**Background**

A firm that rents out laboratory equipment needs a benchtop microplate stacker. It takes plates from one of two lift-off magazines, hands them to a dispenser or reader beside it, and stores the finished plates. The units go from lab to lab, are carried and loaded by strangers, and come back with knocks.

**Goals**

- Plates to ANSI/SLAS 1 and 2: 127.76 x 85.48 mm, 14.35 mm high. At least 25 per magazine.
- A stack weighs up to 5 kg, a single plate up to 0.3 kg.
- Serve an instrument on either side. The plate's centre must reach at least 65 mm beyond the stacker's own side, on to nests 90 to 110 mm above the bench.
- Deliver a plate within 10 s, and let one plate wait on the machine.
- A full magazine, lifted off, carries its plates and stands on a bench tilted by 8 degrees.

**Constraints**

- 150 units a year, at a works cost of about 3,000 euros.
- Parked, at most 450 mm wide and 650 mm deep. Wall cabinets hang 750 mm above the bench, and the magazines must come off under them.
- At most 16 kg, for one person to carry.
- 24 V desk supply of 96 W; RS232 control through a nine-pin connector.
- If power fails, no plate, stack or mechanism may drop.
- Whatever comes down on a hand or a plate may press with 30 N at most.
- Dry indoor laboratory. No lubricant or wear debris may fall into open plates.
- The electronics must come out without disturbing the mechanism.

The maker builds small machines. It has milling, turning, sheet-metal work and assembly in house, and regular suppliers for castings, mouldings, formed plastics, printed parts, springs, coatings and circuit boards.

The designer's answer:

## What the plates ask for

A 5 kg stack weighs 49 N, so each magazine's lifter is rated for 50 N. A 0.3 kg plate weighs 3 N, but it is carried far out, so reach matters more than weight.

The cabinets set the magazine's height. Its feet reach 55 mm below the deck, and with its handle upright its top is 651 mm above the bench. Lifted clear, it needs 651 + 55 = 706 mm, which leaves 44 mm for knuckles under 750 mm. The channels therefore end at 587 mm. The stack rests at 142.9 mm, so (587 - 142.9) / 14.35 gives room for 30 plates.

## Getting a plate from a stack to a neighbour

| Question | Option | At the brief's limits | Result |
|---|---|---|---|
| Separating one plate | Elevator that feeds from the top | 30 x 14.35 = 430 mm of stroke, then a long way down to a nest near 100 mm | No |
| | Short lifter and pawls under the stack | 34.5 mm of stroke | Chosen |
| Joining two stacks | Magazines side by side | A shuttle for each | No |
| | Magazines in line | One shuttle, 226 mm between its end stations | Chosen |
| Reaching both sides | One fixed rail | 2 x 268 + 29 = 565 mm long, over the 450 mm width | No |
| | Telescopic stage | 347 mm bar, parks inside the covers | Chosen |
| Raising the arm | Vertical slide beside the plates' lane | Holds the arm from one side, on a short carriage | No |
| | Scissor above the arm | Holds it level on pivots 80 to 109 mm apart | Chosen |

The shuttle brings a plate forward under the arm. The arm carries it left or right, or sets it on a nest on the side housing, where it can wait.

## Letting go of exactly one plate

Each magazine has two pawls whose tips shut to 122 mm, 2.9 mm under each end of a centred plate. Their seats slope 18 degrees, so the stack's weight does not press the tips against the plate that is leaving.

One cam does both jobs. Its large lobe raises the lifter and dwells. Its small lobe then opens the pawls, and they shut under the next plate on the way down. Turned the other way, the cam puts a plate back, so no second mechanism is needed for storing.

The large lobe's steepest lift is 20.6 mm per radian: 50 N x 20.6 mm = 1.0 N m, against the worm gearmotor's rated 1.8 N m. The worm also holds the stack without power.

## Reaching out and staying level

The stage hangs from one long carriage, and its belt doubles the gripper's travel. I estimate 0.3 kg for the gripper and 0.5 kg for the stage. At full reach the moment is 0.6 kg x 9.81 x 0.282 m + 0.5 kg x 9.81 x 0.144 m = 2.4 N m. The carriage is rated at 18.6 N m.

To reach 300 mm/s at the gripper in 0.1 s, the stage belt needs 0.5 x 1.5 + 2 x 0.6 x 3 = 4.4 N. Nothing senses contact, and at 1.4 A the stage could push sideways with 80 N. Its motor is therefore set to 0.5 A, which leaves 80 x 0.5 / 1.4 = 29 N at its peak and 26 x 0.5 / 1.4 = 9 N rated. The shuttle, at an estimated 0.6 kg plus a plate, needs 0.9 x 2.5 = 2.3 N for 250 mm/s in the same time; it has 26 N.

The scissor's links are 112.5 mm between end pivots. The arm weighs an estimated 1.8 kg, so with a plate it needs 2.1 x 9.81 = 21 N, against a rated 30 N at travel height. There the links lie at 17 degrees and the screw pulls 3.2 times as hard: 67 N. Its current setting limits the load on nut and bearing to 175 N.

The screw's lead is 1.27 mm, a 4 degree angle, which locks in a dry acetal nut. The slider only rests against this nut. If the arm comes down on a hand, the nut runs on alone and the arm presses with its own weight.

## Holding a plate without power

Springs shut the jaws and a small gearmotor opens them, from 81 to 88 mm between the pads. With a shear modulus of 70 GPa, each spring has 1.6 N/mm. On a body 82.5 mm wide two springs give 2 x 1.6 x 3.25 = 10 N a jaw. At a friction of 0.5 that holds 10 N, against the plate's 3 N. Opening takes at most 2 x 19 N x 3.5 mm = 0.13 N m of the motor's 0.2 N m.

## Pieces for 150 units a year

A 30,000 euro mould would add 200 euros to each of a year's units, 7 % of the cost aim. So no piece gets a mould; the large covers are formed on simple tools.

| Pieces | Material | Process | What it asks of the shape |
|---|---|---|---|
| Side panels, rear cover, side housing | Steel DC01 | Laser, most of them folded, powder coat | One thickness, 1.5 mm |
| Floor, deck, magazine channels | Aluminium 5052-H32 | Laser; channels folded | Bend radii, pressed-in fasteners |
| Cam walls, lifters, tray, portal, arm, gripper | Aluminium 6061-T6 | Milled, sawn or laser-cut | Few set-ups, round inside corners |
| Scissor links | Stainless 304 | Laser, eyes reamed in one jig | Equal centres |
| Pawls; camshafts | Stainless 303 | Milled; turned | Each pawl's outline and bore in one set-up |
| Cams, magazine bases, pawl carriers | Acetal | Milled | They run or slide dry |
| Handles, finger grips | PA12 | Powder printing | Free shapes |
| Front shell; guard | ABS; PETG | Pressure-formed; vacuum-formed | Draft and rounds |

Aluminium for the floor, deck and frames keeps the load down for the one person who carries it.

Most bought parts are standard ones that a rental workshop can replace: NEMA 17 steppers, 9 mm rails, 2 mm pitch belts, ball bearings, slotted sensors and worm gearmotors.

## Wires that follow the arm

A drag chain takes the arm's cable up from the housing. The gripper's flat cable runs round a sprung roller of 10 mm radius. Its copper is 0.025 mm thick, so bending strains it by 0.0125 / 10.15 = 0.12 %.

## Stopping it at once

The power switch cuts the drives, but it is a small rocker low on the shell, and nobody should have to look for it while a hand is caught. A latching stop button with a 30 mm head therefore stands 47 mm above it, at the front and in line with the magazines, within reach of whoever loads the plates. It is wired in series with the switch and cuts every drive; worm, screw and jaw springs hold what they carry. Once it is released, the controller starts afresh and must move nothing until a key is pressed; its software isn't in the model yet. Until then the locked screw also keeps hold of a hand that is caught between the arm and the portal. The first key press must therefore lower the arm by 10 mm before anything else moves; downward, it presses with its own weight at most.

## Building it and opening it again

1. The floor gets its dowels and feet, then the two cam units, then the shuttle.
2. Gripper, stage and arm are built on the bench and hung in the portal.
3. The side housing, posts and deck follow, then the portal goes on its dowels.
4. The chain, board, panels, guard and shell close the machine. The magazines are set on last.

The main board leaves at the rear with its standoffs. A cam motor unbolts with three screws and a set screw, and its camshaft stays in its bearings. The front motor sits deep, so changing it is a workshop job.

## Check against the brief

| Target | Verdict |
|---|---|
| 25 plates to ANSI/SLAS 1 | Met: 30 |
| 5 kg stack, 0.3 kg plate | Met by the torques and forces above |
| 65 mm beyond either side | Met: 73.5 mm, with the stage still 4 mm from its stop |
| Nests at 90 to 110 mm | Met while no plate waits: the lift covers both, and plates travel at 128 mm. At a 90 mm nest on the right, the gripper's cable passes only 0.8 mm over a plate that waits, which the plate's height tolerance and the arm's droop can use up. The machine's own nest must stand lower |
| 10 s | To be tested: about 8 s from the front stack and 8.5 s from the rear one, without ramps |
| One plate waits | Met: nest |
| Magazine on an 8 degree tilt | Met for tipping: feet 47 mm from the middle, full stack's centre 242 mm up, so it tips at 11 degrees. Sliding is to be tested: it takes a friction of 0.14, about the least of dry acetal, so the legs may need rubber soles |
| 450 x 650 mm | Met: 389 x 581 mm with the fuse caps and the stop button |
| Under 750 mm cabinets | Met: 706 mm |
| 16 kg | To be weighed: estimated at 13 to 14 kg |
| 24 V, 96 W, RS232 | Met with both cams and one stepper axis at rated load: 2.4 A for the cams, 0.8 A for the steppers and about 0.4 A for the rest make 3.6 of 4 A. Starting, each cam may draw 2.4 A, and both together would make 6 A: the controller must let only one turn at a time |
| Nothing drops | Met: worm, screw and jaw springs hold |
| 30 N downward | Arm to be tested: 21 N by estimated weight. Missed by a full stack, which comes down with 49 N while the pawls are open; fingers can reach under the front one through the shell's side openings. A guard or an interlock must keep them out while the cam turns |
| Clean plates | To be tested: nut and cams run dry and a cover shuts off the gripper, but greased rails pass over the plates |
| Electronics come out | Met: the main board at the rear, the key board with the front shell |
| 150 a year, 3,000 euros | Not costed; folded sheet, formed covers, printed handles and open-loop steppers serve it, but suppliers' prices have to settle it before release |
| Knocks between labs | Not shown: stage, shuttle and the arm, which a knock can throw upward off its nut, need a transport lock, which the model lacks, and the packed machine a drop test |

These are the weak spots, and all of them stay open. The model still lacks the sensing for the lift, the interlock, and the current limits for lift and shuttle that I name here:

- Upward, the lift can press with up to 110 N close under the portal, and nothing senses contact, so the 30 N that I want there too are missed. A lower fixed current doesn't cure it: 0.4 x 21 / 30 = 0.28 A only just raises a plate to travel height, and still presses with 110 x 0.28 / 0.4 = 77 N. The limit must rise with the arm as the links flatten, but not by counted steps, which run on while a hand holds the arm. Before release, it has to be worked out how the controller senses the arm's true height or its standstill, and which limit then keeps the lift under 30 N; a trial has to show that the lift still raises a plate to travel height.
- Only the controller keeps the arm raised while it travels. The lift's home sensor, which is covered from 29 mm of lift upward, must also be wired to block the stage and shuttle drives below that.
- The shuttle can push with 60 N at its peak, and fingers can reach it through the shell's side openings. Before release, its motor must be set to 0.6 A, which leaves 60 x 0.6 / 1.4 = 26 N at its peak and 26 x 0.6 / 1.4 = 11 N rated, against the 2.3 N that it needs.
- Play in the scissor's pivots shows at the gripper, and has to be measured at full reach.

design.py (build123d, millimetres) builds the pieces and their assembly, and ends with product, the parts list, where each made piece names the folder of its shop programs. Its other words: bodies: what moves as one, the first standing still; joins: how the copies of a body hold; joints: a tree, each at 0 in the pose drawn; stops: copies that meet at the end of a range; loops: pins that close a linkage; couples: gears, screws, belts and cables; followers: pushed along until they touch; springs: their two ends; cables: drawn only; order: each copy with the way it comes from, and how far; show: about six seconds of the product at work; carries: the load of its use; yearly: how many are made in a year; spec: the ratings, loads, sizes and flows of such a product; drives: what moves each axis; tools: tool points with their payload. Part 1 of 5:

FILE: design.py
"""Benchtop microplate stacker: two magazines over cam lifters, a shuttle, and a telescopic arm that hangs from a scissor lift."""

import math
from functools import cache
from typing import NamedTuple

from build123d import *


UP, DOWN, RIGHT, LEFT, FRONT, REAR = (0, 0, 1), (0, 0, -1), (1, 0, 0), (-1, 0, 0), (0, 1, 0), (0, -1, 0)
SIDES = (-1, 1)
ON_BASE = (Align.CENTER, Align.CENTER, Align.MIN)
UNDER = (Align.CENTER, Align.CENTER, Align.MAX)

# Standard faces
PLATE_L, PLATE_W, NEST_PLAY, TRAY_PLAY = 127.76, 85.48, 1, 0.5  # microplate, ANSI/SLAS 1
NEST_POCKET, TRAY_POCKET = ([round(side + play, 1) for side in (PLATE_L, PLATE_W)] for play in (NEST_PLAY, TRAY_PLAY))  # the shuttle's is smaller than a magazine's throat
POCKET_L, POCKET_W = NEST_POCKET
NEMA_SIDE, NEMA_HOLES, NEMA_PILOT, NEMA_SHAFT, NEMA_SHAFT_L = 42.3, 31, 22, 5, 24  # NEMA 17
NEMA_CAPS, NEMA_TAB, NEMA_TAB_W = (11, 12), 1.5, 7.5  # its front and rear cap, and the tabs by which their corners grip the stator
RAIL_W, RAIL_H, RAIL_PITCH, RAIL_GRIP = 9, 6.5, 20, 3  # miniature profile rail 9
BLOCK_L, BLOCK_W, BLOCK_H = 28.9, 20, 10  # its carriage
BLOCK_HOLES = [(u, v) for u in (-5, 5) for v in (-7.5, 7.5)]  # along and across the rail
LONG_BLOCK_L, LONG_BLOCK_HOLES = 39.9, [(u, v) for u in (-8, 8) for v in (-7.5, 7.5)]  # its long carriage
BELT_PITCH, BELT_W, BELT_BACK, BELT_LAND, BELT_TOOTH, PULLEY_TEETH = 2, 6, 0.38, 0.25, 0.7, 20  # GT2
PULLEY_R = PULLEY_TEETH * BELT_PITCH / (2 * math.pi)
BELT_OUT = PULLEY_R + BELT_BACK
CLAMP_HOLES, CLAMP_OFF, CLAMP_T = 10, 6.5, 3.6  # a belt clamp's screws: apart, and beside the belt's middle
IDLER_L, SENSOR_T, PIN_D = 10, 3.5, 3
PRESS, LIGHT_PRESS, SLIP, DOWEL_L = 0.02, 0.01, 0.02, 8  # interference and play on pins and bearings
DOWEL_SLOT_W, DOWEL_SLOT_RUN = PIN_D + 0.04, 1  # the second of two dowels that stand far apart has a milled slot, this much longer than wide
FORK_HALF, FORK_SLOT, FORK_H, FORK_BEAM, FORK_BASE, FORK_HOLE_X, FORK_HOLE_Y = 6.7, 6, 9, 7, 2, -6, 4
PITCH = {1.6: 0.35, 2: 0.4, 2.5: 0.45, 3: 0.5, 4: 0.7, 5: 0.8}  # ISO coarse threads
CLEARANCE = {1.6: 1.8, 2: 2.4, 2.5: 2.9, 3: 3.4, 4: 4.5}
COUNTERBORE = {2.5: 5.3, 3: 6}
CLINCH_HOLE, FLUSH_NUT_HOLE = {3: 4.2, 4: 5.4}, 4.4

# Base
SHEET, BEND_R, CORNER_NOTCH = 1.5, 1.5, 3.5
FOOT_D, FOOT_H = 20, 10
FLOOR_T, FLOOR_REAR = 3, 27
FLOOR_FRONT, FLOOR_TAPER = 520, 2.5  # its front narrows with the shell
FLOOR_TOP = FOOT_H + FLOOR_T
BASE_HALF, BASE_L, DECK_TOP, DECK_T = 93, 343, 171, 3
DECK_REAR, TONGUE_X = 84, (8, 88)  # a tongue of the deck reaches under the portal's beam
INSIDE_HALF = BASE_HALF - SHEET
POST_T, POST_W, POST_Y = 10, 16, (110, 220, 334)
PANEL_SCREW_Z = (163, 97, 25)
FEET = [(-76, 42), (76, 42), (262, 355), (248, 495), (-58, 495)]
FEET += [(-35, 335), (35, 335)]  # between the front stack and the portal
OVERHANG_Z, CONNECTOR_Y, CONNECTOR_HALF, FLANGE_L = 55, 28, 89, 15
SLIT_X, SLIT_Z, SLIT_W, SLIT_EYE = 79.5, 20, 0.8, 2  # bend reliefs at the connector panel's lower corners
COVER_L, COVER_LOW, COVER_SCREW_X, COVER_SCREW_Y, COVER_SCREW_Z = 98, 98, 48, (12, 91), (164, 106)
FUSE_BOX_HALF, FUSE_BOX_Y, FUSE_PITCH, FUSE_Z, FUSE_D = 41, 3, 25.4, 36, 12
SOCKET_X, SOCKET_Z, SOCKET_SIDE, EARTH_Z = -65, 38, 11, 26.5
TAG_Y, TAG_T, TAG_EYE = CONNECTOR_Y + SHEET + 1.5, 0.3, 10.5  # the earth tag lies on its screw's clinch nut
SERIAL_X, SERIAL_Z, SERIAL_SCREWS = 67, 39.5, 25  # DE-9
BOARD_L, BOARD_W, BOARD_T, BOARD_Y, BOARD_STAND = 156, 80, 1.6, 89, 6
BOARD_HOLES = [(x, y) for x in (-70, 0, 70) for y in (-35, 35)]
CLIP_H, CLIP_T, CLIP_L, HARNESS_W = 5, 1, 12, 25
HARNESS_CLIPS = [(x, y) for y in (185, 305) for x in (-66.5, 68.5)] + [(-66.5, 415)]  # on the floor
BOARD_PLUGS = {  # all behind or beside cam motor 1, which hangs over the board's front
    "inlet": (-60, -33), "fuse 1": (-42, -33), "fuse 2": (-18, -33), "fuse 3": (18, -33), "serial": (39, -33), "nest sensor": (56, -33), "switch": (-72, -18.5), "stack sensor 1": (-72, 0), "stack sensor 2": (-72, 16),
    "keys": (-58, 33), "lift": (-26, -5), "arm": (2, -5), "cam motor 1": (22, -5), "cam motor 2": (34, -5), "cam sensor 1": (46, -5), "cam sensor 2": (58, -5), "shuttle sensor": (72, -9), "shuttle motor": (72, -22),
}

# Side housing and nest
HOUSING_LEFT, HOUSING_END, HOUSING_TOP, HOUSING_LOW, HOUSING_FRONT = 70, 282.5, 100, 9, 462
FRAME_X, FRAME_T = (108, 270.5), 6
ARM_X, ARM_Y = 95, 394  # the arm's middle, and the line along which it carries plates
NEST_X, NEST_L, NEST_W, NEST_T = 2 * ARM_X, 121, 67, 4
GUIDE_W, GUIDE_T, GUIDE_H, GUIDE_LEAD = 12, 3, 4, 2
GUIDE_X, GUIDE_Y = 54, 30  # middles of the guides on the long and the short sides
GROMMET_AT, GROMMET_HOLE = (NEST_X + POCKET_L / 2 + 4, ARM_Y + POCKET_W / 2), 8  # for the nest sensor's lead

# Magazines, about the middle of their stack
STACK_Y = (168, 290)
CHANNEL_X, CHANNEL_Y, CHANNEL_TOP = 66, 45.5, 587  # 129 x 88 inside
CHANNEL_LOW = 148
THROAT_X, THROAT_Y, THROAT_Z, THROAT_EXIT = 64.3, 43.5, (141, 146), 0.7  # under the channels the pawl carriers make a throat of 128.6 x 87, which centres a plate over the pawls
MOUTH_X, MOUTH_Y, MOUTH_Z, RIB_Y, WING_X = CHANNEL_X, 45.5, 135, (25, 35), 54  # it flares to 132 x 91 below, on two ribs and two wings of each carrier
SLOT_TOP, SLOT_KNEE, SLOT_FOOT, KNEE_Z = 28, 21.5, 10, 210  # half widths of the finger slot
FLANGE_X, FLANGE_REAR, FLANGE_FRONT, FLANGE_T, FLANGE_CHAMFER = 88, 61, 53, 6, 1
COLLAR_T, COLLAR_TOP, COLLAR_GAP, COLLAR_STUD_X, COLLAR_STUD_Z = 3.5, 198, 7.5, (24, 55), 189.5
COLLAR_PLAY, COLLAR_LEAD = 0.15, 0.6  # on each wing of a channel
GRIP_TOP, GRIP_L, GRIP_OUT, GRIP_DROP, GRIP_STUD_Y, GRIP_STUD_Z = 426, 50, 21, 27, 14, 420
PIVOT_Z, BOSS_D, BOSS_L, BOSS_CHAMFER, PIVOT_D = 563, 27, 12, 1, 10
BAIL_L, BAIL_BOW, BAIL_T, BAIL_W, BAIL_BAR, BAIL_RIB_X = 70, 8, 8, 22, 15, 23
BAIL_SET, BAIL_REST, BAIL_OVER = (64, 55), 46.9, 247.6  # from hanging: as they stand, against their own channels, and over the top against the other magazine's
WAVE_GAP = 0.7  # a wave washer under each arm holds it there
BAIL_X = CHANNEL_X + BOSS_L + WAVE_GAP
PAWL_X, PAWL_Z, PAWL_W, PAWL_TAIL, PAWL_REACH, PAWL_SWING = 70, 129, 32, 10, 9, 19  # the tips shut to 122, at least 1.9 under the shortest plate; their springs let them ride on a passing plate's body
PAWL_TIP_Z, PAWL_SLOPE = 142, 18  # the seat rises outward from the tip, so that the stack's weight does not press the tips on the plate that leaves
PAWL_SPRING_Z, PAWL_SPRING_X, PAWL_SPRING_L = PAWL_Z + 10, 69.5, 10.5
CARRIER_X, CARRIER_HALF, CARRIER_STUD_Y, CARRIER_STUD_Z, CARRIER_CHAMFER = 83, 21, 33, 164, 1
CARRIER_LEG_X, CARRIER_LEG_Y, CARRIER_LEG_W, CARRIER_LEG_R = 77.5, 48, 10, 4.2  # a lifted magazine stands on its carriers' four legs
KEEPER_X, KEEPER_HALF, KEEPER_H, KEEPER_PLAY, KEEPER_SCREW = (78, 91), 33, 25, 0.2, (84, 27)  # a grooved block under the deck guides each carrier
EYE_Y, EYE_L, EYE_HALF, EYE_EAR, EYE_DROP = -47, 15.5, 5, 3, 10  # a sensor on a spacer under the deck sees the lowest plate through the finger slot

# Cam units, about the middle of their stack
CAM_X, CAM_Z, CAM_R, CAM_THROW, CAM_DWELL = -20, 64, 32, 18.5, 48
LATCH_BASE, LATCH_NOSE, LATCH_THROW, LATCH_LAG = 11.5, 5.5, 10.7, 20
LIFT_LOBE_Y, LATCH_LOBE_Y, HUB_Y, HUB_END, HUB_D = -12, -4, 10, 18, 20
CAM_SEAT, JOURNAL_D, JOURNAL_L, CAM_BEARING_D, COLLAR_D = 14, 12, 5, 21, 18  # bearings 6801
CAM_BEARING_SEAT, CAM_FLOAT = CAM_BEARING_D + 0.01, 0.3  # H7: the outer rings slide in, and the front one floats
ROLLER_D, ROLLER_W = 13, 5  # bearings 624
MOTOR_WALL_Y, LATCH_WALL_Y, WALL_T, WALL_LEFT, WALL_RIGHT, WALL_TOP = -29, 25, 8, -50, 52, 105
WORM_HOLES = [(x, z) for x in (-13, 35) for z in (-15, 15)]
WORM_Y, WORM_BOSS, WORM_SHAFT_L, WORM_FLAT_L = MOTOR_WALL_Y - WALL_T - SHEET, 13, 18, 10
CAM_RAIL_X, CAM_RAIL_L, CAM_BLOCK_Z = 3.5, 75, 54
LIFTER_FLAG_X, LIFTER_FLAG_Z, LIFTER_FLAG_L, LIFTER_DOWN = 24, 96, 12, 0.7  # a pin on the lifter breaks the sensor's beam only this near the bottom; the platform clears the shuttle up to 1.5
CAM_BEAM_Z = LIFTER_FLAG_Z - PIN_D / 2 + LIFTER_DOWN
CAM_RAIL_Z = WALL_TOP - CAM_RAIL_L / 2
LIFTER_Y, LIFTER_T, PLATFORM_X, PLATFORM_Y, PLATFORM_T, PLATFORM_TOP = MOTOR_WALL_Y + BLOCK_H, 6, 30, 44, 4, 110.5
YOKE_Y, YOKE_T, YOKE_X, YOKE_TOP, YOKE_GAP = LATCH_WALL_Y - BLOCK_H, 4, 80, 119.5, 0.8
LIFT_ROLLER = (CAM_X, LIFT_LOBE_Y + 1.5, CAM_Z + CAM_R - CAM_THROW + ROLLER_D / 2)
LATCH_ROLLER = (CAM_X, HUB_Y - 1 - ROLLER_W, CAM_Z + LATCH_BASE + ROLLER_D / 2)
LIFTER_STROKE = CAM_DWELL - (CAM_R - CAM_THROW)
YOKE_STROKE = LATCH_THROW + LATCH_NOSE - LATCH_BASE

# Shuttle
TRAY_Y, TRAY_Z, TRAY_T, TRAY_HALF = STACK_Y[1], 112, 4, 50
TRACK_X, TRACK_W, TRACK_T, TRACK_REAR, TRACK_FRONT = 46, 12, 8, 110, 446
SPACER_Z = TRAY_Z - 3  # the belt runs this low, so that the tray clears its idler
TRACK_TOP = TRAY_Z - BLOCK_H
TRACK_SIDE = TRACK_X + TRACK_W / 2
TRACK_MID, TRACK_RAIL_L, OVERTRAVEL = (STACK_Y[0] + ARM_Y) / 2, 260, 4  # the stops stand this far beyond the end stations
SHUTTLE_MOTOR_Y, SHUTTLE_IDLER_Y, SHUTTLE_PLATE_T, SHUTTLE_CLAMP_Y = 74, 454, 4, 25
SHUTTLE_BELT_X, SHUTTLE_BELT_Z = TRACK_SIDE + SHUTTLE_PLATE_T + IDLER_L / 2, SPACER_Z - BELT_OUT
TRAY_FLAG_X, TRAY_FLAG_W, TRAY_FLAG_L, TRAY_FLAG_EARLY = TRACK_SIDE - FORK_BEAM - 1, 6, 12, 1.5  # a tongue of the tray breaks the home beam this far before the rear station
SHUTTLE_BEAM_Y, SHUTTLE_BEAM_Z = STACK_Y[0] - TRAY_HALF - TRAY_FLAG_L + TRAY_FLAG_EARLY, TRAY_Z + TRAY_T / 2

# Portal and scissor
PORTAL_HALF, CHEEK_T, PORTAL_REAR, PORTAL_TOP = 89.5, 10, 353, 261
LEG_REAR, LEG_FRONT, ARCH_REAR, ARCH_TOP = 449, 474, 364, 214
CHEEK_X = [ARM_X + s * (PORTAL_HALF + CHEEK_T / 2) for s in SIDES]
BEAM_T, BEAM_H, BEAM_WELL = 9, 25, 4
BUMPER_Z, BUMPER_L, BUMPER_W, BUMPER_T = 235, 16, 8, 4
ROOF_T, ROOF_HALF = 5, 31
ROOF_Z = PORTAL_TOP - ROOF_T
SCISSOR_Y, FIXED_X, SCREW_Z = 406, 164, 240
LINK_L, LINK_W, LINK_T, LINK_ANGLE, TIE_HOLES = 112.5, 14, 3, 35, 8.5
SPAN, DROP = LINK_L * math.cos(math.radians(LINK_ANGLE)), LINK_L * math.sin(math.radians(LINK_ANGLE))
SLIDER_X, LOW_Z = FIXED_X - SPAN, SCREW_Z - DROP
LIFT_RANGE = (-15, 35)  # of the arm, from where it stands
CARRY_LIFT, PICK_LIFT, HOME_LIFT = LIFT_RANGE[1] - OVERTRAVEL, 19, 29  # where it travels, 5 over a plate on the shuttle; where it grips that plate; where its flag breaks the home beam
BUSH_D, BUSH_FLANGE, SHOULDER_D, SHOULDER_L, THRUST_D, THRUST_T = 7, 1, 5, 5, 9.5, 0.6  # flange, link and thrust washer leave 0.4 of end play on each shoulder
CENTRE_SHOULDER, CENTRE_THREAD = 10, 8  # the centre screws pass through both links and seat in the tie
NARROW, WIDE = 17, 21  # half widths between the bushes of the inner and the outer links
INNER_SEAT = NARROW - 0.1  # the tied inner links float on their blocks
CENTRE_SEAT = WIDE + SHOULDER_L - CENTRE_SHOULDER
LEAD, LEAD_D = 1.27, 6.35  # Acme 1/4"-20: its lead angle of 4 degrees locks in the dry acetal nut, whose friction angle is 8 or more
LEAD_BEARING_D, BEARING_BLOCK_X, BEARING_BLOCK_T, LIFT_FLANGE_T = 16, 27.5, 7, 4
LEAD_ROOT, LEAD_JOURNAL, LEAD_DRIVE_D, LEAD_TAIL_D = 4.8, 5, 4, 3  # the nut goes on over the tail
TAIL_BUSH_D, TAIL_BUSH_L, TAIL_FLANGE_D, TAIL_FLANGE_T = 4.5, 5, 7.5, 0.75
TOP_RAIL_X, TOP_RAIL_L, LOW_RAIL_X, LOW_RAIL_L = 95, 115, 71, 70
NUT_X, NUT_D, NUT_FLANGE, NUT_HOLES = SLIDER_X + 18, 9, 3.5, 15
LIFT_STOP_D, BUFFER_D, BUFFER_L = 4, 6, 6  # the stop pins wear polyurethane sleeves

# Arm
ARM_PLATE_LEFT, ARM_PLATE_RIGHT, ARM_PLATE_HALF, ARM_PLATE_Z, ARM_PLATE_T = -78, 280, 23, 162, 5
ARM_PLATE_TOP = ARM_PLATE_Z + ARM_PLATE_T
LIFT_FLAG_X, LIFT_FLAG_Y, LIFT_FLAG_L = ARM_X - PORTAL_HALF + FORK_BEAM, 424, 30  # a pin in the arm plate rises into a slotted sensor on the left cheek
LIFT_BEAM_Z = ARM_PLATE_Z + LIFT_FLAG_L + HOME_LIFT
ARM_MOTOR_X, ARM_MOTOR_Y, ARM_IDLER_X = 257.5, 409, -67.5
ARM_BELT_Z = ARM_PLATE_Z - IDLER_L / 2
STAGE_OUT, STAGE_STROKE = -110, 138
STAGE_X, STAGE_L, STAGE_REAR, STAGE_FRONT, STAGE_Z, STAGE_T = ARM_X + STAGE_OUT, 347, 367, 384, 138, 7
STAGE_RAIL_Y, STAGE_RAIL_L, STAGE_RAIL_EXTRA, STAGE_IDLERS = 374, 322, 10, 160  # the rails run on to the left end plate
HANGER_X = ARM_X - (LONG_BLOCK_L - BLOCK_L) / 2  # the middle of the long carriage that the stage hangs on
STAGE_STOP_X = [HANGER_X - ARM_X + s * (STAGE_STROKE + (LONG_BLOCK_L + PIN_D) / 2) for s in SIDES]
STAGE_HOLES = [k * RAIL_PITCH + STAGE_STOP_X[0] for k in range(16)]  # of its rails; the left stop stands in the first
TENSIONER_TRAVEL, TENSIONER_SINK = 1.5, 2.5
REACH_BELT_Y = STAGE_FRONT + IDLER_L / 2
HANGER_Z = STAGE_Z + STAGE_T / 2 + BLOCK_H
RISER_T, RISER_HALF = 5, 9
END_PLATE_W, VANE_Y, VANE_L, VANE_LOW, VANE_TOP, VANE_EARLY = 32, 393, 12, 150, 157, 4  # the right end plate's vane breaks the home beam this far before the left stop
ARM_BEAM_X = ARM_X - STAGE_STROKE + STAGE_L / 2 + SHEET - VANE_L + VANE_EARLY
FLEX_Y, FLEX_W, FLEX_T, FLEX_R, FLEX_HOLE_X = 407.5, 4.5, 0.3, 10, 112  # the gripper's high-flex flat cable runs beside the reach belt, round a sprung roller on the stage; its 25 micron copper is strained 0.12 %
ROLLER_X, ROLLER_Z, ROLLER_FLOAT, ROLLER_AXLE_L = -159, 136.5, 2.5, 16  # the roller gives this far either way
FLEX_TOP, FLEX_LOW = ROLLER_Z + FLEX_R, ROLLER_Z - FLEX_R
ROLLER_FORK_HALF, ROLLER_FORK_T, ROLLER_FORK_WALL, ROLLER_KEEP = 7.8, 8, 3, 0.2  # its fork closes this near round the rims, and keeps the cable in the groove
ROLLER_BRACKET_X, ROLLER_BRACKET_L, ROLLER_GUIDE_D, ROLLER_GUIDE_L, ROLLER_GUIDE_Y, ROLLER_SCREWS = -115, 15, 4, 25, 4, 9
FLEX_CLAMP_Y, FLEX_SCREW_Y = (399, 411), 402.5
FLEX_SOCKET = (204.5, 391, ARM_PLATE_TOP)
CHAIN_X, CHAIN_Y, CHAIN_Z, CHAIN_PITCH, CHAIN_W, CHAIN_H, CHAIN_BEND = 227.5, 393.5, 179, 20, 16, 15, 36
CHAIN_MOST, CHAIN_PIN, CHAIN_EYE = 42, 4, 4.3  # a link bends one way only, and this far
CHAIN_BAR, TIE_W, TIE_T = (8, CHAIN_PITCH - 2), 2.5, 1  # a link's outer bar, from its eyes; a cable tie goes round the first one
CHAIN_PLAY = math.degrees((CHAIN_EYE - CHAIN_PIN) / CHAIN_H)  # its pin's play lets it past either stop
CHAIN_TURNS = [0, 0, *(CHAIN_BEND * (k + 0.5) for k in range(5)), *[180] * 7]  # of each link from upright, arm end first
PLUG_X, PLUG_Z, LIFT_PLUG_Z = 212.5, 183, 269
CHAIN_BRACKET_X = PLUG_X - 6

# Gripper, about the middle of the plate that it holds
HAND_X = ARM_X + 2 * STAGE_OUT
HAND_TOP, HAND_T, HAND_HALF, HAND_END, HAND_WALL, HAND_SPINE = STAGE_Z - STAGE_T / 2 - BLOCK_H, 8, 24, 37, 10, 8.8
HAND_Z = HAND_TOP - HAND_T / 2
JAW_Y, JAW_T, FINGER_T, FINGER_L, PAD_T = 37.5, 7.5, 3.5, 12, 1  # the pads shut to 81 and open to 88; a plate's body is 82 to 83 wide
JAW_GUIDES, JAW_GUIDE_D, JAW_BUSH_D, JAW_GUIDE_L = (14, -19.5), 4, 5.5, 20
JAW_CAM_LOW, JAW_CAM_HIGH, JAW_CAM_T, HAND_MOTOR_Z, HAND_SHAFT = 4, 7.5, 6, 128, 3
JAW_CAM_Y, JAW_CAM_Z, ROD_D, ROD_BUSH_D, ROD_BUSH_L = JAW_Y - JAW_CAM_LOW, HAND_TOP - HAND_T + 1, 3, 4.5, 6
SHOE_W, SHOE_T, SHOE_SOCKET, SHOE_PRESS, SHOE_ROOM = 10, 5, 3.5, 0.1, 14
JAW_SHOE_T, JAW_SHOE_STEM = 2, 5
HAND_COVER_T, HAND_COVER_HALF, HAND_COVER_SCREWS = 0.6, 41, [(x, y) for x in (-5.6, 5.6) for y in (-20, 15)]

# Front shell and guard
SHELL_WALL, SHELL_HALF, SHELL_APEX, SHELL_ARCH, SHELL_LOW, SHELL_REAR = 3.5, 194.5, 306, 620, 7, 347
SHELL_NOSE, SHELL_BOW, SHELL_CORNER, SHELL_EDGE, SIDE_DRAFT, TOP_DRAFT = 556, 1100, 7, 25, 1.5, 4  # the nose's edges are this round so that the sheet stays thick in them
SHELL_SCRAP, SCRAP_DRAFT = 20, 35  # the tool runs on under the bottom edge, and opens wide there: this spares the sheet, and is trimmed off
WING_REAR, WING_LOW, SILL_Z, PORT_FRONT, NOTCH_HALF, NOTCH_FRONT = 357, 207, 103, 484, 141, 413
FLUTE_Z, FLUTE_R, FLUTE_DEPTH, FLUTE_DRAFT = (23, 50, 77), 8, 1.2, 1  # beads formed in each side; they have less draft than it, and so run out toward the nose
RECESS_Y, RECESS_LOW, RECESS_APEX, RECESS_ARCH, RECESS_HALF, RECESS_TAPER = 538, 93, 252, 640, 119, 5
KICK_HALF, KICK_TOP, KICK_SAG, KICK_SLOPE, RECESS_SLOPE, RIM_R, RECESS_R, WINDOW_LOW, PANE_T = 118, 71, 800, 0.2, 0.2, 5, 3, 160, 2
VENT_X, VENT_PITCH, VENT_W, VENT_L, VENT_TOP, VENT_RISE, VENT_LEAN, VENTS = 50, 8, 3.5, 48, 68.5, 0.7, 8, 6
SWITCH_X, SWITCH_Z, SWITCH_D = -46, 25, 20
STOP_Z, STOP_D, STOP_DEEP = 72, 22, 35  # the stop button stands straight above the power switch
FASCIA_HALF, FASCIA_LOW, FASCIA_TOP = 116, 110, 158
KEYS = [(-88, 131), (-19, 120), (19, 120), (88, 131)]  # beside the middle, high
KEY_D, KEY_BOARD_L, KEY_BOARD_W, KEY_BOARD_Z, KEY_STAND = 9, 204, 28, 128, 8
KEY_BOARD_HOLES, KEY_PLUG_X = [(-97, -8), (0, 8), (97, -8)], -55
BLOCK_Y, SHELL_BLOCK_L, SHELL_BLOCK_W, SHELL_BLOCK_H, SHELL_SCREW_Y, SHELL_SLOT = 502, 32, 16, 16, 10, 3  # their screws stand in slots, which take up what the formed wall varies
GUARD_WALL, GUARD_REAR, GUARD_FRONT, GUARD_LOW, GUARD_DRAFT, GUARD_EDGE = 2, 352.5, 412, 172, 3, 8
GUARD_HALF, GUARD_APEX, DOME_HALF, DOME_APEX, BULGE, BULGE_HALF, BULGE_APEX = 189, 297, 132, 306, 3, 107, 279
GUARD_HOLE_X, GUARD_HOLE_Z, GUARD_HOLE_D = 133, 268, 3
TAPE_W, TAPE_L, TAPE_T = 15, 77, 1.5

# Where the sub-assemblies stand
HERE = [Location()]
STACKS = [Pos(0, y, 0) for y in STACK_Y]
HALVES = [Rot(0, 0, 0), Rot(0, 0, 180)]
STACK_HALVES = [stack * half for stack in STACKS for half in HALVES]
TRAY, NEST, STAGE, HAND = Pos(0, TRAY_Y, 0), Pos(NEST_X, ARM_Y, HOUSING_TOP), Pos(STAGE_X, 0, 0), Pos(HAND_X, ARM_Y, 0)
RISING = Pos(FIXED_X - SPAN / 2, SCISSOR_Y, SCREW_Z - DROP / 2) * Rot(0, -LINK_ANGLE, 0)  # the outer links
FALLING = Pos(FIXED_X - SPAN / 2, SCISSOR_Y, SCREW_Z - DROP / 2) * Rot(0, LINK_ANGLE, 0)  # the inner links


def facing(way, point, across=None):
    """A place at point whose z axis looks that way."""
    return Location(Plane(point, x_dir=across or (FRONT if way[0] else RIGHT), z_dir=way))


def chain_places():
    """Each link of the drag chain, from the arm over the bow and down into the housing."""
    y, z, places = CHAIN_Y, CHAIN_Z, []
    for turn in CHAIN_TURNS:
        places.append(Pos(CHAIN_X, y, z) * Rot(-turn, 0, 0))
        y, z = y + CHAIN_PITCH * math.sin(math.radians(turn)), z + CHAIN_PITCH * math.cos(math.radians(turn))
    return places


def slider_shift(lift):
    """How far the scissor's sliders move when the arm rises by lift."""
    return SPAN - math.sqrt(LINK_L**2 - (DROP - lift) ** 2)


def shell_inside(y):
    """Half the width between the shell's side walls."""
    return SHELL_HALF - SHELL_WALL - (y - SHELL_REAR) * math.tan(math.radians(SIDE_DRAFT))


CHAIN = chain_places()
CHAIN_FOOT_Y, CHAIN_FOOT_Z = CHAIN[-1].position.Y - CHAIN_H / 2, CHAIN[-1].position.Z
SLIDER_RANGE = sorted(slider_shift(lift) for lift in LIFT_RANGE)
SHELL_BLOCK_X = shell_inside(BLOCK_Y) - SHELL_BLOCK_W / 2 - 1


class Screws(NamedTuple):
    """A set of like screws: where their heads bear, the way the heads look, and how much lies between head and thread."""

    head: str
    d: float
    length: float
    grip: float
    way: tuple
    points: list
    body: str = "base"
    on: list = HERE

    @property
    def size(self):
        return f"{self.head} screw M{self.d}x{self.length}"

    @property
    def seats(self):
        return [facing(self.way, point) for point in self.points]

    @property
    def places(self):
        return [frame * seat for frame in self.on for seat in self.seats]


POST_X = INSIDE_HALF - POST_T / 2
NEMA_CORNERS = [(u * NEMA_HOLES / 2, v * NEMA_HOLES / 2) for u in SIDES for v in SIDES]
WALL_MIDS = (MOTOR_WALL_Y - WALL_T / 2, LATCH_WALL_Y + WALL_T / 2)
CLAMP_PAIR = (-CLAMP_HOLES / 2, CLAMP_HOLES / 2)
LIFT_FLANGE_X = ARM_X - PORTAL_HALF - CHEEK_T - LIFT_FLANGE_T
KEY_BOARD_Y = RECESS_Y + SHEET - KEY_STAND
SCREWS = {
    "feet": Screws("Button", 4, 10, 5, DOWN, [(x, y, FOOT_H - 4) for x, y in FEET]),
    "post feet": Screws("Button", 3, 10, FLOOR_T, DOWN, [(s * POST_X, y - 3.5, FOOT_H) for s in SIDES for y in POST_Y]),
    "deck": Screws("Countersunk", 3, 10, DECK_T, UP, [(s * POST_X, y - 3.5, DECK_TOP) for s in SIDES for y in POST_Y]),
    "deck tongue": Screws("Cap", 3, 30, BEAM_H - BEAM_WELL + DECK_T, UP, [(x, PORTAL_REAR + BEAM_T / 2, DECK_TOP + BEAM_H - BEAM_WELL) for x in (20, 81)]),
    "keepers": Screws("Countersunk", 3, 10, DECK_T, UP, [(KEEPER_SCREW[0], s * KEEPER_SCREW[1], DECK_TOP) for s in SIDES], on=STACK_HALVES),
    **{f"{name} panel": Screws("Button", 3, 8, SHEET, (s, 0, 0), [(s * BASE_HALF, y + 4, z) for y in POST_Y for z in PANEL_SCREW_Z if z != PANEL_SCREW_Z[1] or y == POST_Y[2]]) for name, s in (("left", -1), ("right", 1))},
    "connector panel": Screws("Button", 3, 8, FLOOR_T, DOWN, [(s * 52, CONNECTOR_Y + 10, FOOT_H) for s in SIDES]),
    "rear panel": Screws("Button", 3, 6, SHEET, UP, [(s * 52, CONNECTOR_Y + 10, OVERHANG_Z + SHEET) for s in SIDES]),
    "fuse box": Screws("Button", 3, 6, SHEET, UP, [(s * 26, FUSE_BOX_Y + 19, OVERHANG_Z + SHEET) for s in SIDES]),
    "earth": Screws("Button", 3, 6, 0, REAR, [(SOCKET_X, CONNECTOR_Y, EARTH_Z)]),
    "cover top": Screws("Button", 3, 6, SHEET, UP, [(s * COVER_SCREW_X, y, DECK_TOP + SHEET) for y in COVER_SCREW_Y for s in SIDES]),
    **{f"cover {name}": Screws("Button", 3, 6, SHEET, (s, 0, 0), [(s * (BASE_HALF + SHEET), y, z) for y in COVER_SCREW_Y for z in COVER_SCREW_Z]) for name, s in (("left", -1), ("right", 1))},
    "board": Screws("Button", 3, 6, FLOOR_T, DOWN, [(x, BOARD_Y + y, FOOT_H) for x, y in BOARD_HOLES]),
    "frame feet": Screws("Button", 3, 10, FLOOR_T, DOWN, [(x, y, FOOT_H) for x in FRAME_X for y in (380, 440)]),
    "housing top": Screws("Button", 3, 6, SHEET, UP, [(x, y, HOUSING_TOP) for x in FRAME_X for y in (354.5, 453)]),
    "housing face": Screws("Button", 3, 6, SHEET, REAR, [(x, BASE_L, z) for x in FRAME_X for z in (88.5, 24)]),
    "nest": Screws("Button", 3, 6, 2, UP, [(s * 19, y, 2) for s in SIDES for y in (-24, 2)] + [(x, 26.5, 2) for x in (34, 47)], on=[NEST]),
    "nest sensor": Screws("Countersunk", 3, 8, SENSOR_T, UP, [(29, NEST_W / 2 + 5, SENSOR_T)], on=[NEST]),
    "stack sensors": Screws("Button", 3, 16, EYE_EAR + EYE_DROP, DOWN, [(0, EYE_Y - EYE_L, DECK_TOP - DECK_T - EYE_DROP - EYE_EAR)], on=STACKS),
    "wall feet": Screws("Button", 4, 12, FLOOR_T, DOWN, [(x, y, FOOT_H) for y in WALL_MIDS for x in (-40, 44)], on=STACKS),
    "cam motor": Screws("Button", 4, 6, SHEET, FRONT, [(CAM_X + x, WORM_Y + SHEET, CAM_Z + z) for x, z in WORM_HOLES], on=STACKS),
    "cam motor plate": Screws("Button", 4, 8, SHEET, REAR, [(x, WORM_Y, z) for x, z in ((-44, 49), (-44, 79), (-8, 92))], on=STACKS),
    "cam sensor": Screws("Button", 3, 8, FORK_BASE, FRONT, [(LIFTER_FLAG_X + s * FORK_HOLE_Y, MOTOR_WALL_Y + FORK_BASE, CAM_BEAM_Z + FORK_HOLE_X) for s in SIDES], on=STACKS),
    "lifter rail": Screws("Cap", 3, 8, RAIL_GRIP, FRONT, [(CAM_RAIL_X, MOTOR_WALL_Y + RAIL_GRIP, CAM_RAIL_Z + k * RAIL_PITCH) for k in (-1.5, 0.5, 1.5)], on=STACKS),
    "yoke rail": Screws("Cap", 3, 8, RAIL_GRIP, REAR, [(CAM_RAIL_X, LATCH_WALL_Y - RAIL_GRIP, CAM_RAIL_Z + k * RAIL_PITCH) for k in (-1.5, 0.5, 1.5)], on=STACKS),
    "lifter": Screws("Cap", 3, 6, 3.5, FRONT, [(CAM_RAIL_X + v, LIFTER_Y + 3.5, CAM_BLOCK_Z + u) for u, v in BLOCK_HOLES], "lifter", STACKS),
    "platform": Screws("Countersunk", 3, 10, PLATFORM_T, UP, [(s * 20, LIFTER_Y + LIFTER_T / 2, PLATFORM_TOP) for s in SIDES], "lifter", STACKS),
    "lift roller": Screws("Cap", 4, 12, ROLLER_W, FRONT, [(CAM_X, LIFT_ROLLER[1] + ROLLER_W, LIFT_ROLLER[2])], "lifter", STACKS),
    "yoke": Screws("Countersunk", 3, 6, YOKE_T - 0.5, REAR, [(CAM_RAIL_X + v, YOKE_Y - YOKE_T + 0.5, CAM_BLOCK_Z + u) for u, v in BLOCK_HOLES], "yoke", STACKS),
    "latch roller": Screws("Cap", 4, 10, ROLLER_W, REAR, [LATCH_ROLLER], "yoke", STACKS),
    "track": Screws("Cap", 3, 10, 4.5, UP, [(TRACK_X, y, TRACK_TOP - TRACK_T + 4.5) for y in WALL_MIDS], on=STACKS),
    "track rail": Screws("Cap", 3, 8, RAIL_GRIP, UP, [(TRACK_X, TRACK_MID + 3 * k * RAIL_PITCH, TRACK_TOP + RAIL_GRIP) for k in range(-2, 3)]),
    "track ends": Screws("Countersunk", 3, 10, SHUTTLE_PLATE_T, RIGHT, [(TRACK_SIDE + SHUTTLE_PLATE_T, y, TRACK_TOP - TRACK_T / 2) for y in (TRACK_REAR + 5, TRACK_REAR + 17, TRACK_FRONT - 17, TRACK_FRONT - 5)]),
    "shuttle sensor": Screws("Button", 3, 6, FORK_BASE, LEFT, [(TRACK_SIDE - FORK_BASE, SHUTTLE_BEAM_Y + FORK_HOLE_X, SHUTTLE_BEAM_Z + s * FORK_HOLE_Y) for s in SIDES]),
    "shuttle motor": Screws("Countersunk", 3, 8, SHUTTLE_PLATE_T, RIGHT, [(TRACK_SIDE + SHUTTLE_PLATE_T, SHUTTLE_MOTOR_Y + u, SHUTTLE_BELT_Z + v) for u, v in NEMA_CORNERS]),
    "shuttle idler": Screws("Cap", 4, 20, IDLER_L, RIGHT, [(SHUTTLE_BELT_X + IDLER_L / 2, SHUTTLE_IDLER_Y, SHUTTLE_BELT_Z)]),
    "idler post": Screws("Button", 3, 10, FLOOR_T, DOWN, [(TRACK_SIDE + SHUTTLE_PLATE_T, y, FOOT_H) for y in (TRACK_FRONT - 14, TRACK_FRONT + 12)]),
    "tray": Screws("Countersunk", 3, 6, TRAY_T - 0.5, UP, [(TRACK_X + v, u, TRAY_Z + TRAY_T - 0.5) for u, v in BLOCK_HOLES], "shuttle", [TRAY]),
    "tray clamp": Screws("Countersunk", 3, 10, TRAY_Z + TRAY_T - 0.5 - SPACER_Z, UP, [(SHUTTLE_BELT_X - CLAMP_OFF, SHUTTLE_CLAMP_Y + u, TRAY_Z + TRAY_T - 0.5) for u in CLAMP_PAIR], "shuttle", [TRAY]),
    "cheek feet": Screws("Button", 4, 12, FLOOR_T, DOWN, [(x, y, FOOT_H) for x in CHEEK_X for y in (LEG_REAR + 5.5, LEG_FRONT - 5.5)]),
    **{f"beam {name}": Screws("Cap", 3, 16, CHEEK_T, (s, 0, 0), [(ARM_X + s * (PORTAL_HALF + CHEEK_T), PORTAL_REAR + 5, DECK_TOP + z) for z in (6, 19)]) for name, s in (("left", -1), ("right", 1))},
    "roof": Screws("Button", 4, 12, ROOF_T, UP, [(x, SCISSOR_Y + s * (ROOF_HALF - 7), PORTAL_TOP) for x in CHEEK_X for s in SIDES]),
    "fixed pivot": Screws("Cap", 3, 10, ROOF_T, UP, [(FIXED_X + s * 7, SCISSOR_Y + t * 11, PORTAL_TOP) for s in SIDES for t in SIDES]),
    "bearing block": Screws("Cap", 3, 12, ROOF_T, UP, [(BEARING_BLOCK_X + BEARING_BLOCK_T / 2, SCISSOR_Y + t * 13, PORTAL_TOP) for t in SIDES]),
    "top rail": Screws("Cap", 3, 8, RAIL_GRIP, DOWN, [(TOP_RAIL_X + k * RAIL_PITCH, SCISSOR_Y, ROOF_Z - RAIL_GRIP) for k in (-2.5, -0.5, 0.5, 2.5)]),
    "lift sensor": Screws("Button", 3, 8, FORK_BASE, RIGHT, [(ARM_X - PORTAL_HALF + FORK_BASE, LIFT_FLAG_Y + s * FORK_HOLE_Y, LIFT_BEAM_Z - FORK_HOLE_X) for s in SIDES]),
    "lift motor": Screws("Countersunk", 3, 8, LIFT_FLANGE_T, RIGHT, [(LIFT_FLANGE_X + LIFT_FLANGE_T, SCISSOR_Y + u, SCREW_Z + v) for u, v in NEMA_CORNERS]),
    "lift flange": Screws("Cap", 4, 12, LIFT_FLANGE_T, LEFT, [(LIFT_FLANGE_X, SCISSOR_Y + s * 28, SCREW_Z - 8) for s in SIDES]),
    "slider": Screws("Button", 3, 5, 2.5, DOWN, [(SLIDER_X + u, SCISSOR_Y + v, ROOF_Z - BLOCK_H - 2.5) for u, v in BLOCK_HOLES], "upper slider"),
    "nut": Screws("Cap", 3, 35, 0, RIGHT, [(NUT_X + NUT_FLANGE, SCISSOR_Y + s * NUT_HOLES / 2, SCREW_Z) for s in SIDES], "upper slider"),
    **{f"tie {name}": Screws("Countersunk", 3, 10, LINK_T, (0, s, 0), [(u * TIE_HOLES, s * (NARROW + BUSH_FLANGE + LINK_T), 0) for u in SIDES], "inner links", [FALLING]) for name, s in (("rear", -1), ("front", 1))},
    "low rail": Screws("Cap", 3, 8, RAIL_GRIP, UP, [(LOW_RAIL_X + k * RAIL_PITCH, SCISSOR_Y, ARM_PLATE_TOP + RAIL_GRIP) for k in (-1.5, -0.5, 1.5)], "arm"),
    "saddle": Screws("Cap", 3, 8, 5.5, UP, [(SLIDER_X + u, SCISSOR_Y + v, ARM_PLATE_TOP + BLOCK_H + 5.5) for u, v in BLOCK_HOLES], "lower slider"),
    "low pivot": Screws("Countersunk", 3, 10, ARM_PLATE_T, DOWN, [(FIXED_X + s * 6, FLEX_Y + s * 8, ARM_PLATE_Z) for s in SIDES], "arm"),
    "arm motor": Screws("Countersunk", 3, 8, ARM_PLATE_T - 1, DOWN, [(ARM_MOTOR_X + u, ARM_MOTOR_Y + v, ARM_PLATE_Z + 1) for u, v in NEMA_CORNERS], "arm"),
    "arm idler": Screws("Button", 4, 20, IDLER_L, DOWN, [(ARM_IDLER_X, ARM_MOTOR_Y, ARM_PLATE_Z - IDLER_L)], "arm"),
    "arm sensor": Screws("Button", 3, 6, FORK_BASE, DOWN, [(ARM_BEAM_X + FORK_HOLE_X, VANE_Y + s * FORK_HOLE_Y, ARM_PLATE_Z - FORK_BASE) for s in SIDES], "arm"),
    "hanger": Screws("Countersunk", 4, 12, ARM_PLATE_T, UP, [(ARM_X + s * 14, ARM_Y - 1, ARM_PLATE_TOP) for s in SIDES], "arm"),
    "hanger block": Screws("Cap", 3, 8, 5.5, UP, [(HANGER_X + u, STAGE_RAIL_Y + v, HANGER_Z + 5.5) for u, v in LONG_BLOCK_HOLES], "arm"),
    "anchor": Screws("Cap", 3, 12, 8.5, UP, [(ARM_X + u, REACH_BELT_Y + CLAMP_OFF, STAGE_Z + BELT_OUT + 8.5) for u in CLAMP_PAIR], "arm"),
    "arm cable": Screws("Button", 3, 6, SHEET, DOWN, [(ARM_X + u, FLEX_SCREW_Y, FLEX_TOP - SHEET) for u in CLAMP_PAIR], "arm"),
    "chain bracket": Screws("Countersunk", 3, 10, ARM_PLATE_T, DOWN, [(x, CHAIN_Y + CHAIN_H / 2 + 3, ARM_PLATE_Z) for x in (PLUG_X - 2, CHAIN_X - 6)], "arm"),
    "chain top": Screws("Button", 3, 6, 1.5, REAR, [(CHAIN_X, CHAIN_Y + CHAIN_H / 2 - 1.5, CHAIN_Z + z) for z in (3, 10)], "arm"),
    "arm earth": Screws("Button", 3, 6, 0, REAR, [(CHAIN_X, CHAIN_Y + CHAIN_H / 2, ARM_PLATE_TOP + 5)], "arm"),
    "arm screen": Screws("Cap", 3, 6, 0, LEFT, [(CHAIN_BRACKET_X, CHAIN_Y + CHAIN_H / 2 + 3, PLUG_Z + 3)], "arm"),  # it earths the screens of the arm's leads
    "arm plug": Screws("Button", 3, 6, 2, REAR, [(PLUG_X, CHAIN_Y + CHAIN_H / 2 - 2, PLUG_Z + 13)], "arm"),
    "lift plug": Screws("Button", 3, 6, 2, LEFT, [(LIFT_FLANGE_X - 2, SCISSOR_Y + 13, LIFT_PLUG_Z)]),
    "chain foot": Screws("Button", 3, 6, 1.5, FRONT, [(CHAIN_X, CHAIN_FOOT_Y + 1.5, CHAIN_FOOT_Z - z) for z in (10, 17)]),
    "chain post": Screws("Button", 3, 10, FLOOR_T, DOWN, [(CHAIN_X + s * 4.5, CHAIN_FOOT_Y - 4, FOOT_H) for s in SIDES]),
    "upper rail": Screws("Cap", 3, 8, RAIL_GRIP, UP, [(x, STAGE_RAIL_Y, STAGE_Z + STAGE_T / 2 + RAIL_GRIP) for x in STAGE_HOLES[1::2]], "stage", [STAGE]),
    "lower rail": Screws("Cap", 3, 8, RAIL_GRIP, DOWN, [(x, STAGE_RAIL_Y, STAGE_Z - STAGE_T / 2 - RAIL_GRIP) for x in STAGE_HOLES[2:7:2] + STAGE_HOLES[10::2]], "stage", [STAGE]),
    "stage idler": Screws("Cap", 4, 20, IDLER_L, FRONT, [(-STAGE_IDLERS, STAGE_FRONT + IDLER_L, STAGE_Z)], "stage", [STAGE]),
    "tensioner": Screws("Button", 4, 30, STAGE_FRONT - STAGE_REAR - TENSIONER_SINK + IDLER_L, REAR, [(STAGE_IDLERS, STAGE_REAR + TENSIONER_SINK, STAGE_Z)], "stage", [STAGE]),
    **{f"stage {name}": Screws("Button", 3, 6, SHEET, (s, 0, 0), [(s * (STAGE_L / 2 + SHEET), y, STAGE_Z) for y in (STAGE_REAR + 4, STAGE_FRONT - 4)], "stage", [STAGE]) for name, s in (("left", -1), ("right", 1))},

    "riser": Screws("Cap", 2.5, 20, 14, REAR, [(u, STAGE_FRONT - 14, STAGE_Z) for u in CLAMP_PAIR], "stage", [STAGE]),
    "roller bracket": Screws("Cap", 2.5, 20, 14, REAR, [(ROLLER_BRACKET_X + s * ROLLER_SCREWS / 2, STAGE_FRONT - 14, STAGE_Z) for s in SIDES], "stage", [STAGE]),
    "riser clamp": Screws("Countersunk", 3, 8, RISER_T, FRONT, [(u, ARM_MOTOR_Y + BELT_OUT + RISER_T, ARM_BELT_Z - CLAMP_OFF) for u in CLAMP_PAIR], "stage", [STAGE]),
    "hand": Screws("Cap", 3, 6, 3.5, DOWN, [(u, STAGE_RAIL_Y - ARM_Y + v, HAND_TOP - 3.5) for u, v in BLOCK_HOLES], "hand", [HAND]),
    "hand clamp": Screws("Cap", 3, 12, 8.4, DOWN, [(u, REACH_BELT_Y + CLAMP_OFF - ARM_Y, STAGE_Z - BELT_OUT - 8.4) for u in CLAMP_PAIR], "hand", [HAND]),
    "hand cable": Screws("Button", 3, 6, SHEET, UP, [(u, FLEX_SCREW_Y - ARM_Y, FLEX_LOW + SHEET) for u in CLAMP_PAIR], "hand", [HAND]),
    "hand motor": Screws("Cap", 1.6, 3, 1.8, DOWN, [(s * 4.5, JAW_CAM_Y, HAND_MOTOR_Z - 1.8) for s in SIDES], "hand", [HAND]),
    "hand cover": Screws("Button", 3, 5, HAND_COVER_T, DOWN, [(x, y, HAND_TOP - HAND_T - HAND_COVER_T) for x, y in HAND_COVER_SCREWS], "hand", [HAND]),
    "shell": Screws("Button", 4, 12, FLOOR_T, DOWN, [(ARM_X + s * SHELL_BLOCK_X, BLOCK_Y + t * SHELL_SCREW_Y, FOOT_H) for s in SIDES for t in SIDES]),
    "key board": Screws("Button", 3, 6, BOARD_T, REAR, [(ARM_X + x, KEY_BOARD_Y - BOARD_T, KEY_BOARD_Z + z) for x, z in KEY_BOARD_HOLES]),
}


class Dowels(NamedTuple):
    """A set of dowels: the plate that they are pressed into, how deep, the way they stand out of it, and where."""

    host: str
    grip: float
    way: tuple
    points: list
    on: list = HERE

    seats, places = Screws.seats, Screws.places


DOWELS = {
    "wall dowels": Dowels("Floor-1", FLOOR_T, UP, [(x, y, FLOOR_TOP) for y in WALL_MIDS for x in (-32, 36)], STACKS),
    "post dowels": Dowels("Floor-1", FLOOR_T, UP, [(s * POST_X, y + 3.5, FLOOR_TOP) for s in SIDES for y in POST_Y]),
    "cheek dowels": Dowels("Floor-1", FLOOR_T, UP, [(x, (LEG_REAR + LEG_FRONT) / 2, FLOOR_TOP) for x in CHEEK_X]),
    "roof dowels": Dowels("Portal roof-1", ROOF_T - 1, DOWN, [(x, SCISSOR_Y + 14, ROOF_Z) for x in CHEEK_X]),
    "bearing dowels": Dowels("Portal roof-1", ROOF_T - 1, DOWN, [(BEARING_BLOCK_X + BEARING_BLOCK_T / 2, SCISSOR_Y + s * 7.5, ROOF_Z) for s in SIDES]),
    "flange dowels": Dowels("Lift motor flange-1", LIFT_FLANGE_T, RIGHT, [(LIFT_FLANGE_X + LIFT_FLANGE_T, SCISSOR_Y + s * 28, SCREW_Z - 17) for s in SIDES]),
}


# Features that many pieces share


def block(xs, ys, zs, mode=Mode.ADD):
    """A box between the given limits."""
    with Locations([(sum(xs) / 2, sum(ys) / 2, sum(zs) / 2)]):
        return Box(abs(xs[1] - xs[0]), abs(ys[1] - ys[0]), abs(zs[1] - zs[0]), mode=mode)


def about(middle, half):
    return middle - half, middle + half


def bore(places, d, start, end, mode=Mode.SUBTRACT):
    """A hole at each place, between two depths under it."""
    with Locations(*[place * Pos(0, 0, -start) for place in places]):
        Cylinder(d / 2, end - start, align=UNDER, mode=mode)


def lead_in(places, d, size=0.4):
    """A 45 degree chamfer on the mouth of each hole."""
    with Locations(*places):
        Cone(d / 2, d / 2 + size, size, align=UNDER, mode=Mode.SUBTRACT)


def seats(name, origin=Location(), spread=False):
    """The places of a set of screws or dowels, seen from a piece's origin; spread: in every sub-assembly that has them."""
    these = (SCREWS | DOWELS)[name]
    return [origin.inverse() * place for place in (these.places if spread else these.seats)]


def clearance(name, sink=0, **where):
    """Clearance holes for a set of screws, whose heads lie sink under the face."""
    screws, places = SCREWS[name], seats(name, **where)
    bore(places, CLEARANCE[screws.d], 0, screws.grip)
    if screws.head == "Countersunk":
        lead_in([place * Pos(0, 0, sink) for place in places], CLEARANCE[screws.d], (round(2.24 * screws.d, 1) + 0.1 - CLEARANCE[screws.d]) / 2 + sink)
    elif sink:
        bore(places, COUNTERBORE[screws.d], -sink, 0)


def tapped(name, through=0, **where):
    """Tapped holes for a set of screws: through a wall of that thickness, or blind over a deeper tap drill."""
    screws, places = SCREWS[name], seats(name, **where)
    pitch = PITCH[screws.d]
    bore(places, screws.d, screws.grip, screws.grip + through if through else screws.length + 2 * pitch)
    if not through:
        bore(places, screws.d - pitch, screws.grip, screws.length + 4 * pitch)


def clinched(name, skip=0, **where):
    """Holes for the self-clinching nuts of a set of screws, in the sheet that the screws reach."""
    screws = SCREWS[name]
    bore(seats(name, **where), CLINCH_HOLE[screws.d], screws.grip + skip, screws.grip + skip + SHEET)


def dowel_depth(name):
    return DOWEL_L - DOWELS[name].grip + 1.5


def dowelled(name, through=0, slot=None, **where):
    """Reamed holes that slip over a set of dowels: through a wall of that thickness, or blind. The one at slot is drawn out toward its partner, and only keeps the piece from turning."""
    depth = through or dowel_depth(name)
    bore(seats(name, **where), PIN_D + SLIP, -depth, 0)
    if slot:
        with BuildSketch(slot) as outline:
            SlotCenterToCenter(DOWEL_SLOT_RUN, DOWEL_SLOT_W)
        extrude(outline.sketch, amount=depth, mode=Mode.SUBTRACT)


def folded(plane, corners, half):
    """A strip of sheet along the given outside corners, which turn clockwise; half wide to each side of the plane."""
    with BuildPart() as strip:
        with BuildSketch(plane):
            with BuildLine():
                FilletPolyline(*corners, radius=BEND_R + SHEET)
                offset(amount=SHEET, side=Side.RIGHT)
            make_face()
        extrude(amount=half, both=True)
    return strip.part


# Base


def make_floor():
    front = [(HOUSING_END, ARM_Y), (HOUSING_END - FLOOR_TAPER, FLOOR_FRONT), (FLOOR_TAPER - INSIDE_HALF, FLOOR_FRONT), (-INSIDE_HALF, ARM_Y)]
    with BuildPart() as floor:
        with BuildSketch(Plane.XY.offset(FOOT_H)) as plan:
            Polygon((-INSIDE_HALF, FLOOR_REAR), (INSIDE_HALF, FLOOR_REAR), (INSIDE_HALF, BASE_L + SHEET), (HOUSING_END, BASE_L + SHEET), *front, align=None)
            fillet(plan.vertices().group_by(Axis.Y)[-1], 8)
        extrude(amount=FLOOR_T)
        for name in ("post feet", "connector panel", "board", "frame feet", "wall feet", "idler post", "cheek feet", "chain post"):
            clearance(name, spread=True)
        bore([Pos(x, y, FLOOR_TOP) for x, y in FEET], CLINCH_HOLE[4], 0, FLOOR_T)
        for name in ("wall dowels", "post dowels", "cheek dowels"):
            bore(seats(name, spread=True), PIN_D - PRESS, 0, FLOOR_T)
        with BuildSketch(Plane.XY.offset(FOOT_H)):  # cooling air enters under the board and leaves by the front vents
            with Locations((-36, BOARD_Y - 8), (36, BOARD_Y - 8)), GridLocations(9, 1, 5, 1):
                SlotOverall(36, 4, rotation=90)
            with Locations(*[point[:2] for point in SCREWS["shell"].points]):
                SlotCenterToCenter(SHELL_SLOT, CLEARANCE[4])
        extrude(amount=FLOOR_T, mode=Mode.SUBTRACT)
    return floor.part


def make_post():
    with BuildPart() as post:
        block(about(0, POST_T / 2), about(0, POST_W / 2), (FLOOR_TOP, DECK_TOP - DECK_T))
        for name in ("post feet", "deck"):
            tapped(name, origin=Pos(POST_X, POST_Y[2], 0))
        tapped("right panel", through=POST_T, origin=Pos(POST_X, POST_Y[2], 0))
        dowelled("post dowels", origin=Pos(POST_X, POST_Y[2], 0))
    return post.part


def make_deck():
    with BuildPart() as deck:
        with BuildSketch(Plane.XY.offset(DECK_TOP)):
            with Locations((0, (DECK_REAR + BASE_L) / 2)):
                Rectangle(2 * INSIDE_HALF, BASE_L - DECK_REAR)
            with Locations((sum(TONGUE_X) / 2, PORTAL_REAR)):
                RectangleRounded(TONGUE_X[1] - TONGUE_X[0], 2 * BEAM_T, 2)
            with Locations((sum(TONGUE_X) / 2, BASE_L)):
                Rectangle(TONGUE_X[1] - TONGUE_X[0], 2 * (PORTAL_REAR - BASE_L))
            with Locations(*STACKS):  # the magazines' feet drop in here
                RectangleRounded(2 * CARRIER_LEG_X + 1, 2 * CARRIER_LEG_Y + 1, 1, mode=Mode.SUBTRACT)
                RectangleRounded(2 * CARRIER_X + 0.8, 2 * CARRIER_HALF + 0.8, 1, mode=Mode.SUBTRACT)
        extrude(amount=-DECK_T)
        clearance("deck")
        clearance("keepers", spread=True)
        bore(seats("deck tongue"), CLINCH_HOLE[3], 0, SCREWS["deck tongue"].grip)
        tapped("cover top", through=DECK_T)
        tapped("stack sensors", through=DECK_T, spread=True)
    return deck.part


def make_keeper():
    """About the middle of its stack; a magazine's carrier slides down its groove, which keeps the magazine upright."""
    heights = (DECK_TOP - DECK_T - KEEPER_H, DECK_TOP - DECK_T)
    with BuildPart() as keeper:
        block(KEEPER_X, about(0, KEEPER_HALF), heights)
        block((KEEPER_X[0], CARRIER_X + KEEPER_PLAY), about(0, CARRIER_HALF + KEEPER_PLAY), heights, Mode.SUBTRACT)
        tapped("keepers")
    return keeper.part


def make_side_panel():
    with BuildPart() as panel:
        with BuildSketch(Plane.YZ) as outline:
            Polygon((0, OVERHANG_Z), (CONNECTOR_Y, OVERHANG_Z), (CONNECTOR_Y, FOOT_H), (BASE_L, FOOT_H), (BASE_L, DECK_TOP), (COVER_L + 1, DECK_TOP), (COVER_L + 1, DECK_TOP - BEND_R), (0, DECK_TOP - BEND_R), align=None)
            fillet(outline.vertices(), 0.7)
        extrude(amount=SHEET)
        clearance("right panel", origin=Pos(INSIDE_HALF, 0, 0))
        clinched("cover right", origin=Pos(INSIDE_HALF, 0, 0))
    return panel.part


def make_rear_panel():
    with BuildPart() as panel:
        add(folded(Plane.YZ, [(CONNECTOR_Y + FLANGE_L + 2, OVERHANG_Z), (0, OVERHANG_Z), (0, DECK_TOP), (20, DECK_TOP)], INSIDE_HALF - 1))
        clearance("rear panel")
        clearance("fuse box")
        clinched("cover top")
    return panel.part


def make_rear_cover():
    half, top = BASE_HALF + SHEET, DECK_TOP + SHEET
    with BuildPart() as cover:
        add(folded(Plane.XZ.offset(-COVER_L / 2), [(-half, COVER_LOW), (-half, top), (half, top), (half, COVER_LOW)], COVER_L / 2))
        for name in ("cover top", "cover left", "cover right"):
            clearance(name)
    return cover.part


def pan(half, y, low, high, depth, short):
    """An upright face with four flanges toward the front; the top and bottom ones stop short of the corners."""
    with BuildPart() as piece:
        add(folded(Plane.YZ, [(y + depth, low), (y, low), (y, high), (y + depth, high)], half - short))
        add(folded(Plane.XY.offset((low + high) / 2), [(half, y + depth), (half, y), (-half, y), (-half, y + depth)], (high - low) / 2 - CORNER_NOTCH))
    return piece.part


def serial_outline(grow):
    """The D of a DE-9 shell."""
    with BuildSketch() as outline:
        Polygon((-9.4 - grow, 4.6 + grow), (-7.8 - grow, -4.6 - grow), (7.8 + grow, -4.6 - grow), (9.4 + grow, 4.6 + grow), align=None)
        fillet(outline.vertices(), 2.6 + grow)
    return outline.sketch
